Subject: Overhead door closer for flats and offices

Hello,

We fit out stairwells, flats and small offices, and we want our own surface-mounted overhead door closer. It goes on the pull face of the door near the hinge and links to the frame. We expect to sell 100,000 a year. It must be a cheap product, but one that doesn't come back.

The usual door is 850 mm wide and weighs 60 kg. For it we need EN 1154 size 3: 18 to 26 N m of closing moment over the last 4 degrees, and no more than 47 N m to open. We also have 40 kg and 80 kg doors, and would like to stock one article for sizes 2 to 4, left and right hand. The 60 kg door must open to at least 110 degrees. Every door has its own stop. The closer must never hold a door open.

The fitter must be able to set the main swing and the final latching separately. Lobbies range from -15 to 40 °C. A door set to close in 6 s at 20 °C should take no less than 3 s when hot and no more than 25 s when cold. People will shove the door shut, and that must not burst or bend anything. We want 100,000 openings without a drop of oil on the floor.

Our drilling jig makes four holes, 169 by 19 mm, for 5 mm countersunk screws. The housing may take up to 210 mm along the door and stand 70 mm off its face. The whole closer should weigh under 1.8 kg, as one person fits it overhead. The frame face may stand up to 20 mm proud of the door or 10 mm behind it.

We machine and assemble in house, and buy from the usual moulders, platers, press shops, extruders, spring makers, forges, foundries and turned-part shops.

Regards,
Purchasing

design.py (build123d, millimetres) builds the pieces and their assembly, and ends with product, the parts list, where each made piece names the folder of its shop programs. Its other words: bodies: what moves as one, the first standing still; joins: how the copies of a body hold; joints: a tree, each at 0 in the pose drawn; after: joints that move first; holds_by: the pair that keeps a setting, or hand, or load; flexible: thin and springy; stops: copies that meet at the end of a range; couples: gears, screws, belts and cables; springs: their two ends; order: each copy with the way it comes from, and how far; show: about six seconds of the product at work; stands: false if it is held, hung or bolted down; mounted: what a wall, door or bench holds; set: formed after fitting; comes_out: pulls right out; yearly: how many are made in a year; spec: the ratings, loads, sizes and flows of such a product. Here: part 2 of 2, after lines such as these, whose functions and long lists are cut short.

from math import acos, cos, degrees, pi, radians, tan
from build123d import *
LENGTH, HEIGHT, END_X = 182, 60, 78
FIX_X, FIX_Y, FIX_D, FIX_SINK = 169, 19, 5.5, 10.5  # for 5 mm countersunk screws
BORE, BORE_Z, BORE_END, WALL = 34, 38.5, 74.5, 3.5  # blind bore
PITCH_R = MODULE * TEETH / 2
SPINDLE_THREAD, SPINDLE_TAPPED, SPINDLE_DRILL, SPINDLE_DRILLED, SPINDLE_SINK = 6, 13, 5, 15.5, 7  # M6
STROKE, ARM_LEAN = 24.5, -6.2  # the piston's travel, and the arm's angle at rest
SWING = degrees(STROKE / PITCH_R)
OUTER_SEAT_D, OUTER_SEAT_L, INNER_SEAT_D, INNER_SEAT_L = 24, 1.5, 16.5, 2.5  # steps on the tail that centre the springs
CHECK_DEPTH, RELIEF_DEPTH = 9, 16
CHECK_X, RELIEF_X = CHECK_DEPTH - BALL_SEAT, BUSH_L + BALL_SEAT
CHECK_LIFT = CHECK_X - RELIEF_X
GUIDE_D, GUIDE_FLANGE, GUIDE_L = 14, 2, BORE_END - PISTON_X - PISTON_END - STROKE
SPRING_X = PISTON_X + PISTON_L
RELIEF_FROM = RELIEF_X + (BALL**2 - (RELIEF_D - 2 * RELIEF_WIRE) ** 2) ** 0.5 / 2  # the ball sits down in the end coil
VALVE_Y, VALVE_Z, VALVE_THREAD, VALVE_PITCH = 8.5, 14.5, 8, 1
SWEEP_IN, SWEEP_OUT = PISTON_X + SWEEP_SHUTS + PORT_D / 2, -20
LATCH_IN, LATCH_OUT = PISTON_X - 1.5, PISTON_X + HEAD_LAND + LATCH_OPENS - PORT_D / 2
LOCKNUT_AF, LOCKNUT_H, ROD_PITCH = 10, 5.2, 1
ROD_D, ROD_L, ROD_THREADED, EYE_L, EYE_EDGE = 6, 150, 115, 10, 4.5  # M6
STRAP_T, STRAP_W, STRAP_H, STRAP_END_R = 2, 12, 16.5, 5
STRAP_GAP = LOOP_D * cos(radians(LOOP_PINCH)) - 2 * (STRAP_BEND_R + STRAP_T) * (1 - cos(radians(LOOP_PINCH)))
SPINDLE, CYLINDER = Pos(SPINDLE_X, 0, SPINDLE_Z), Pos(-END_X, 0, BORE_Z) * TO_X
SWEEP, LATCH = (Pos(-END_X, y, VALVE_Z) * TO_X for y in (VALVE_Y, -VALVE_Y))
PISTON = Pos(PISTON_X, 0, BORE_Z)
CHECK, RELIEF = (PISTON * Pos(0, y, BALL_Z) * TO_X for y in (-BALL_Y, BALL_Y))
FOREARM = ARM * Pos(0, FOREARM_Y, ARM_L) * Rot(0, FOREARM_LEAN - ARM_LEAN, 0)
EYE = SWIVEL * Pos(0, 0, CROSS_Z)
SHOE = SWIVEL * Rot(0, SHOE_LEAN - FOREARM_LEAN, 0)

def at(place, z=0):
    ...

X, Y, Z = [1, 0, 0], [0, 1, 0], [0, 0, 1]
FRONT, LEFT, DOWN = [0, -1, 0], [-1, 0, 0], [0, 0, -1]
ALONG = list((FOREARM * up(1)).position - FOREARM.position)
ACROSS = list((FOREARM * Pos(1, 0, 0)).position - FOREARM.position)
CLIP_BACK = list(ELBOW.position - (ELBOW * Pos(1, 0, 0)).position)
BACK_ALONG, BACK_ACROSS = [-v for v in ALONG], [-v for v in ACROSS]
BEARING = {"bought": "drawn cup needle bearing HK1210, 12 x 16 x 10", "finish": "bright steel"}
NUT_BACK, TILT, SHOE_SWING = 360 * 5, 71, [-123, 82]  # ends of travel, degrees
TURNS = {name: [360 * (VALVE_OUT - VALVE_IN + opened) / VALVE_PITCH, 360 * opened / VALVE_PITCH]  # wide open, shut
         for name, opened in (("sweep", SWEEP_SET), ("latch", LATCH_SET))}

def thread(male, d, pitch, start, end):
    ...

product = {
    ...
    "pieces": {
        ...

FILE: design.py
        "Bearing cup": {**BEARING, "material": "case-hardened sheet steel", "grams": 2.53},
        "Bearing needles": {**BEARING, "material": "bearing steel 100Cr6 needles in a steel cage", "grams": 2.07},
        "Thrust washer": {"bought": "shim ring 12 x 18 x 0.5, hardened spring steel, DIN 988", "material": "spring steel, hardened",
                          "finish": "bright steel"},
        "Port ball": {"bought": "BALL 4"},
        "Check ball": {"bought": "BALL 4"},
        "Relief ball": {"bought": "BALL 4"},

        "Plug O-ring": {"bought": "ORING 34x2", "material": "rubber NBR"},
        "Valve O-ring": {"bought": "ORING 6.5x1.5", "material": "rubber NBR"},
        "Spindle O-ring": {"bought": "ORING 12x2", "material": "rubber NBR"},
        "Nut O-ring": {"bought": "ORING 20x1.5", "material": "rubber NBR"},
        "Arm screw": {"bought": "hex flange bolt M6 x 12, class 8.8, zinc plated, with locking patch, DIN 6921",
                      "material": "steel, class 8.8", "finish": "zinc steel", "grams": 7.5,
                      "threads": [thread(True, SPINDLE_THREAD, 1, [0, 0, -2], [0, 0, -12])]},
        "Pivot washer": {"bought": "shim ring 10 x 16 x 0.5, steel, DIN 988", "material": "steel", "finish": "bright steel"},
        "Elbow clip": {"bought": "DIN6799 7", "finish": "blackened steel", "flexible": True},
        "Locknut": {"bought": "ISO4032 M6", "finish": "blackened steel"},
        "Rivet": {"bought": f"RIVET 3x{STRAP_GAP + 2 * STRAP_T:.2f}", "finish": "blackened steel"},  # DIN 660 3 x 12, set to a stop so that the eye turns
    },
    "bodies": {  # the shims and the bearings' needles float between two bodies and are listed with one
        "body": ["Body-1"],
        "spindle": ["Pinion-1", "Cap-1", "Main arm-1", "Arm screw-1", "Elbow pin-1", "Pivot washer-1", "Pivot washer-2", "Elbow clip-1"],
        "piston": ["Piston-1", "Valve bush-1", "Valve bush-2", "Relief spring-1"],
        "check ball": ["Check ball-1"],
        "relief ball": ["Relief ball-1"],
        "sweep valve": ["Speed valve-1", "Valve O-ring-1"],
        "latch valve": ["Speed valve-2", "Valve O-ring-2"],
        "forearm": ["Barrel-1", "Sleeve half-1", "Sleeve half-2", "Nose bush-1"],
        "rod": ["Rod-1"],
        "locknut": ["Locknut-1"],
        "swivel": ["Swivel-1", "Rivet-1"],
        "shoe": ["Shoe-1", "Shoe pin-1"],
    },
    "joins": [
        *[[f"Port ball-{n}", "Body-1", "press"] for n in (1, 2, 3, 4)],
        ["Bearing cup-1", "Body-1", "press"], ["Bearing cup-2", "Bearing nut-1", "press"],
        ["Valve bush-1", "Piston-1", "press"], ["Valve bush-2", "Piston-1", "press"],
        ["Cap-1", "Pinion-1", "press"],
        ["Elbow pin-1", "Main arm-1", "stake"], ["Shoe pin-1", "Shoe-1", "stake"], ["Elbow clip-1", "Elbow pin-1", "snap"],
        *[[f"Sleeve half-{n}", end, "weld"] for n in (1, 2) for end in ("Barrel-1", "Nose bush-1")],  # laser welds
        ["Sleeve half-1", "Sleeve half-2", "weld"],
    ],
    "joints": [
        {"name": "spindle", "type": "hinge", "on": "body", "moves": "spindle", "at": at(SPINDLE), "axis": Y, "range": [0, SWING]},
        {"name": "piston", "type": "slide", "on": "body", "moves": "piston", "at": at(PISTON), "axis": X, "range": [0, STROKE]},
        {"name": "check", "type": "slide", "on": "piston", "moves": "check ball", "at": at(CHECK, CHECK_X), "axis": LEFT,
         "range": [0, CHECK_LIFT], "holds_by": "load"},
        {"name": "relief", "type": "slide", "on": "piston", "moves": "relief ball", "at": at(RELIEF, RELIEF_X), "axis": X,
         "range": [0, 1], "holds_by": "load"},
        *[{"name": name, "type": "screw", "on": "body", "moves": f"{name} valve", "at": at(place), "axis": X, "pitch": VALVE_PITCH,
           "range": TURNS[name], "holds_by": [f"Valve O-ring-{n}", "Body-1"]}
          for n, name, place in ((1, "sweep", SWEEP), (2, "latch", LATCH))],
        {"name": "elbow", "type": "hinge", "on": "spindle", "moves": "forearm", "at": at(FOREARM), "axis": FRONT, "holds_by": "load"},
        {"name": "length", "type": "screw", "on": "forearm", "moves": "rod", "at": at(EYE), "axis": BACK_ALONG, "pitch": ROD_PITCH,
         "range": [-NUT_BACK, 360 * ROD_THREADED / ROD_PITCH], "after": {"locknut": NUT_BACK}, "comes_out": True,
         "holds_by": ["Locknut-1", "Nose bush-1"]},
        # the locknut runs on the whole thread, and follows the nose when the rod is screwed out; only its slackening is listed
        {"name": "locknut", "type": "screw", "on": "rod", "moves": "locknut", "at": at(EYE), "axis": BACK_ALONG, "pitch": ROD_PITCH,
         "range": [0, NUT_BACK], "holds_by": ["Locknut-1", "Nose bush-1"]},
        {"name": "tilt", "type": "hinge", "on": "rod", "moves": "swivel", "at": at(EYE), "axis": ACROSS, "range": [-TILT, TILT], "holds_by": "load"},
        {"name": "shoe", "type": "hinge", "on": "swivel", "moves": "shoe", "at": at(SHOE), "axis": Y, "range": SHOE_SWING, "holds_by": "load"},
    ],
    "stops": [
        {"joint": "piston", "at": 0, "between": ["Piston-1", "End plug-1"]},
        {"joint": "piston", "at": STROKE, "between": ["Piston-1", "Spring guide-1"]},
        {"joint": "check", "at": 0, "between": ["Check ball-1", "Piston-1"]},
        {"joint": "check", "at": CHECK_LIFT, "between": ["Check ball-1", "Valve bush-1"]},
        {"joint": "relief", "at": 0, "between": ["Relief ball-1", "Valve bush-2"]},
        *[{"joint": name, "at": end, "between": [f"Speed valve-{n}", "Body-1"]} for n, name in enumerate(TURNS, 1) for end in TURNS[name]],
        {"joint": "locknut", "at": 0, "between": ["Locknut-1", "Nose bush-1"]},
        *[{"joint": "tilt", "at": angle, "between": ["Rod-1", "Shoe-1"]} for angle in (-TILT, TILT)],
        {"joint": "shoe", "at": SHOE_SWING[0], "between": ["Rivet-1", "Shoe-1"]},
        {"joint": "shoe", "at": SHOE_SWING[1], "between": ["Rod-1", "Shoe-1"]},
    ],
    "couples": [{"follows": "piston", "drive": "spindle", "ratio": radians(PITCH_R), "between": ["Piston-1", "Pinion-1"]}],
    "springs": [
        {"copy": "Outer spring-1", "from": ["body", [BORE_END, 0, BORE_Z]], "to": ["piston", [SPRING_X, 0, BORE_Z]]},
        {"copy": "Inner spring-1", "from": ["body", [BORE_END - GUIDE_FLANGE, 0, BORE_Z]], "to": ["piston", [SPRING_X + OUTER_SEAT_L, 0, BORE_Z]]},
        {"copy": "Relief spring-1", "from": ["piston", at(RELIEF, RELIEF_DEPTH)], "to": ["relief ball", at(RELIEF, RELIEF_FROM)]},
    ],
    "order": [
        {"put": ["Body-1"]},
        {"put": [f"Port ball-{n}" for n in (1, 2, 3, 4)], "from": DOWN, "travel": 10},
        {"put": ["Spindle O-ring-1"], "from": Y, "travel": 60},
        {"put": ["Bearing cup-1", "Bearing needles-1"], "from": Y, "travel": 60},
        {"put": ["Thrust washer-1"], "from": Y, "travel": 60},
        {"group": "springs", "steps": [
            {"put": ["Spring guide-1"]},
            {"put": ["Inner spring-1", "Outer spring-1"], "from": LEFT, "travel": 45}]},
        {"put": ["@springs"], "from": LEFT, "travel": 170},
        {"group": "piston", "steps": [
            {"put": ["Piston-1"]},
            {"put": ["Check ball-1", "Relief spring-1"], "from": LEFT, "travel": 20},
            {"put": ["Relief ball-1"], "from": LEFT, "travel": 20},
            {"put": ["Valve bush-1", "Valve bush-2"], "from": LEFT, "travel": 10}]},
        {"put": ["@piston"], "from": LEFT, "travel": 105},  # a ram with two pins in the bushes sets its depth and its turn
        {"put": ["Pinion-1"], "from": Y, "travel": 70},  # timing mark toward the rack; its square is held until the plug is in
        {"put": ["Thrust washer-2"], "from": Y, "travel": 30},
        {"put": ["Nut O-ring-1"], "from": Y, "travel": 20},
        {"group": "nut", "steps": [
            {"put": ["Bearing nut-1"]},
            {"put": ["Spindle O-ring-2"], "from": FRONT, "travel": 15},
            {"put": ["Bearing cup-2", "Bearing needles-2"], "from": FRONT, "travel": 15}]},
        {"put": ["@nut"], "from": Y, "travel": 25},
        # 59 ml of door-closer oil (ISO VG 32, viscosity index 300) are metered in; the 3 ml of air left take its expansion
        {"group": "plug", "steps": [{"put": ["End plug-1"]}, {"put": ["Plug O-ring-1"], "from": LEFT, "travel": 6}]},
        {"put": ["@plug"], "from": LEFT, "travel": 35},  # with thread lock
        *[step for n in (1, 2) for step in (
            {"group": f"valve {n}", "steps": [{"put": [f"Speed valve-{n}"]}, {"put": [f"Valve O-ring-{n}"], "from": LEFT, "travel": 6}]},
            {"put": [f"@valve {n}"], "from": LEFT, "travel": 45})],  # staked in, after the leak test
        {"group": "arm", "steps": [{"put": ["Main arm-1"]}, {"put": ["Elbow pin-1"], "from": Y, "travel": 10}]},
        {"put": ["@arm"], "from": Y, "travel": 15},
        {"put": ["Arm screw-1"], "from": Y, "travel": 20},

        {"group": "forearm", "steps": [
            {"put": ["Barrel-1"]},
            {"put": ["Sleeve half-1"], "from": ACROSS, "travel": 15},
            {"put": ["Sleeve half-2"], "from": BACK_ACROSS, "travel": 15},
            {"put": ["Nose bush-1"], "from": BACK_ALONG, "travel": 15},
            {"group": "rod", "steps": [
                {"put": ["Swivel-1"]},
                {"put": ["Rod-1"], "from": ALONG, "travel": 15},
                {"put": ["Rivet-1"], "from": ACROSS, "travel": 12},
                {"put": ["Shoe-1"], "from": BACK_ALONG, "travel": 25},
                {"put": ["Shoe pin-1"], "from": FRONT, "travel": 25},
                {"put": ["Locknut-1"], "from": ALONG, "travel": 115}]},
            {"put": ["@rod"], "from": BACK_ALONG, "travel": 110}]},
        {"put": ["Pivot washer-1"], "from": Y, "travel": 25},
        {"put": ["@forearm"], "from": Y, "travel": 25},  # its pivots are greased
        {"put": ["Pivot washer-2"], "from": Y, "travel": 5},
        {"put": ["Elbow clip-1"], "from": CLIP_BACK, "travel": 15},
        {"put": ["Cap-1"], "from": FRONT, "travel": 20},
    ],
    "show": [
        {"move": {"spindle": 145, "elbow": 29, "shoe": -19, "check": CHECK_LIFT}, "seconds": 2},
        {"move": {"spindle": 57, "elbow": 0, "shoe": -33, "check": 0}, "seconds": 3, "steady": True},
        {"move": {"spindle": 15, "elbow": -5, "shoe": -16}, "seconds": 0.7},
        {"move": {"spindle": 0, "elbow": 0, "shoe": 0}, "seconds": 0.5},
    ],

    "spec": {  # for a door of 850 mm and 60 kg, with the spindle 190 from the hinge
        "size": [LENGTH, None, None], "grams": 1500,
        "mates": [["Body-1", f"holes {FIX_Y}"]],
        "work": [{"drive": "spindle", "by": "arm", "out": "piston", "travel": 24}],
        "loads": [{"joint": "spindle", "newton_metres": 26}, {"in": "Body-1", "bar": 50}],  # forced shut, with the relief ball lifted
        "flows": [{"of": "oil", "bar": 50, "in": [inlet, y, BORE_Z - BORE / 2], "out": [outlet, y, BORE_Z - BORE / 2],
                   "open": {name: TURNS[name][0]}, "shut": {name: TURNS[name][1]}}
                  for name, inlet, outlet, y in (("sweep", SWEEP_IN, SWEEP_OUT, VALVE_Y), ("latch", LATCH_IN, LATCH_OUT, -VALVE_Y))],
    },
    "stands": False,
    "mounted": ["Body-1"],
}
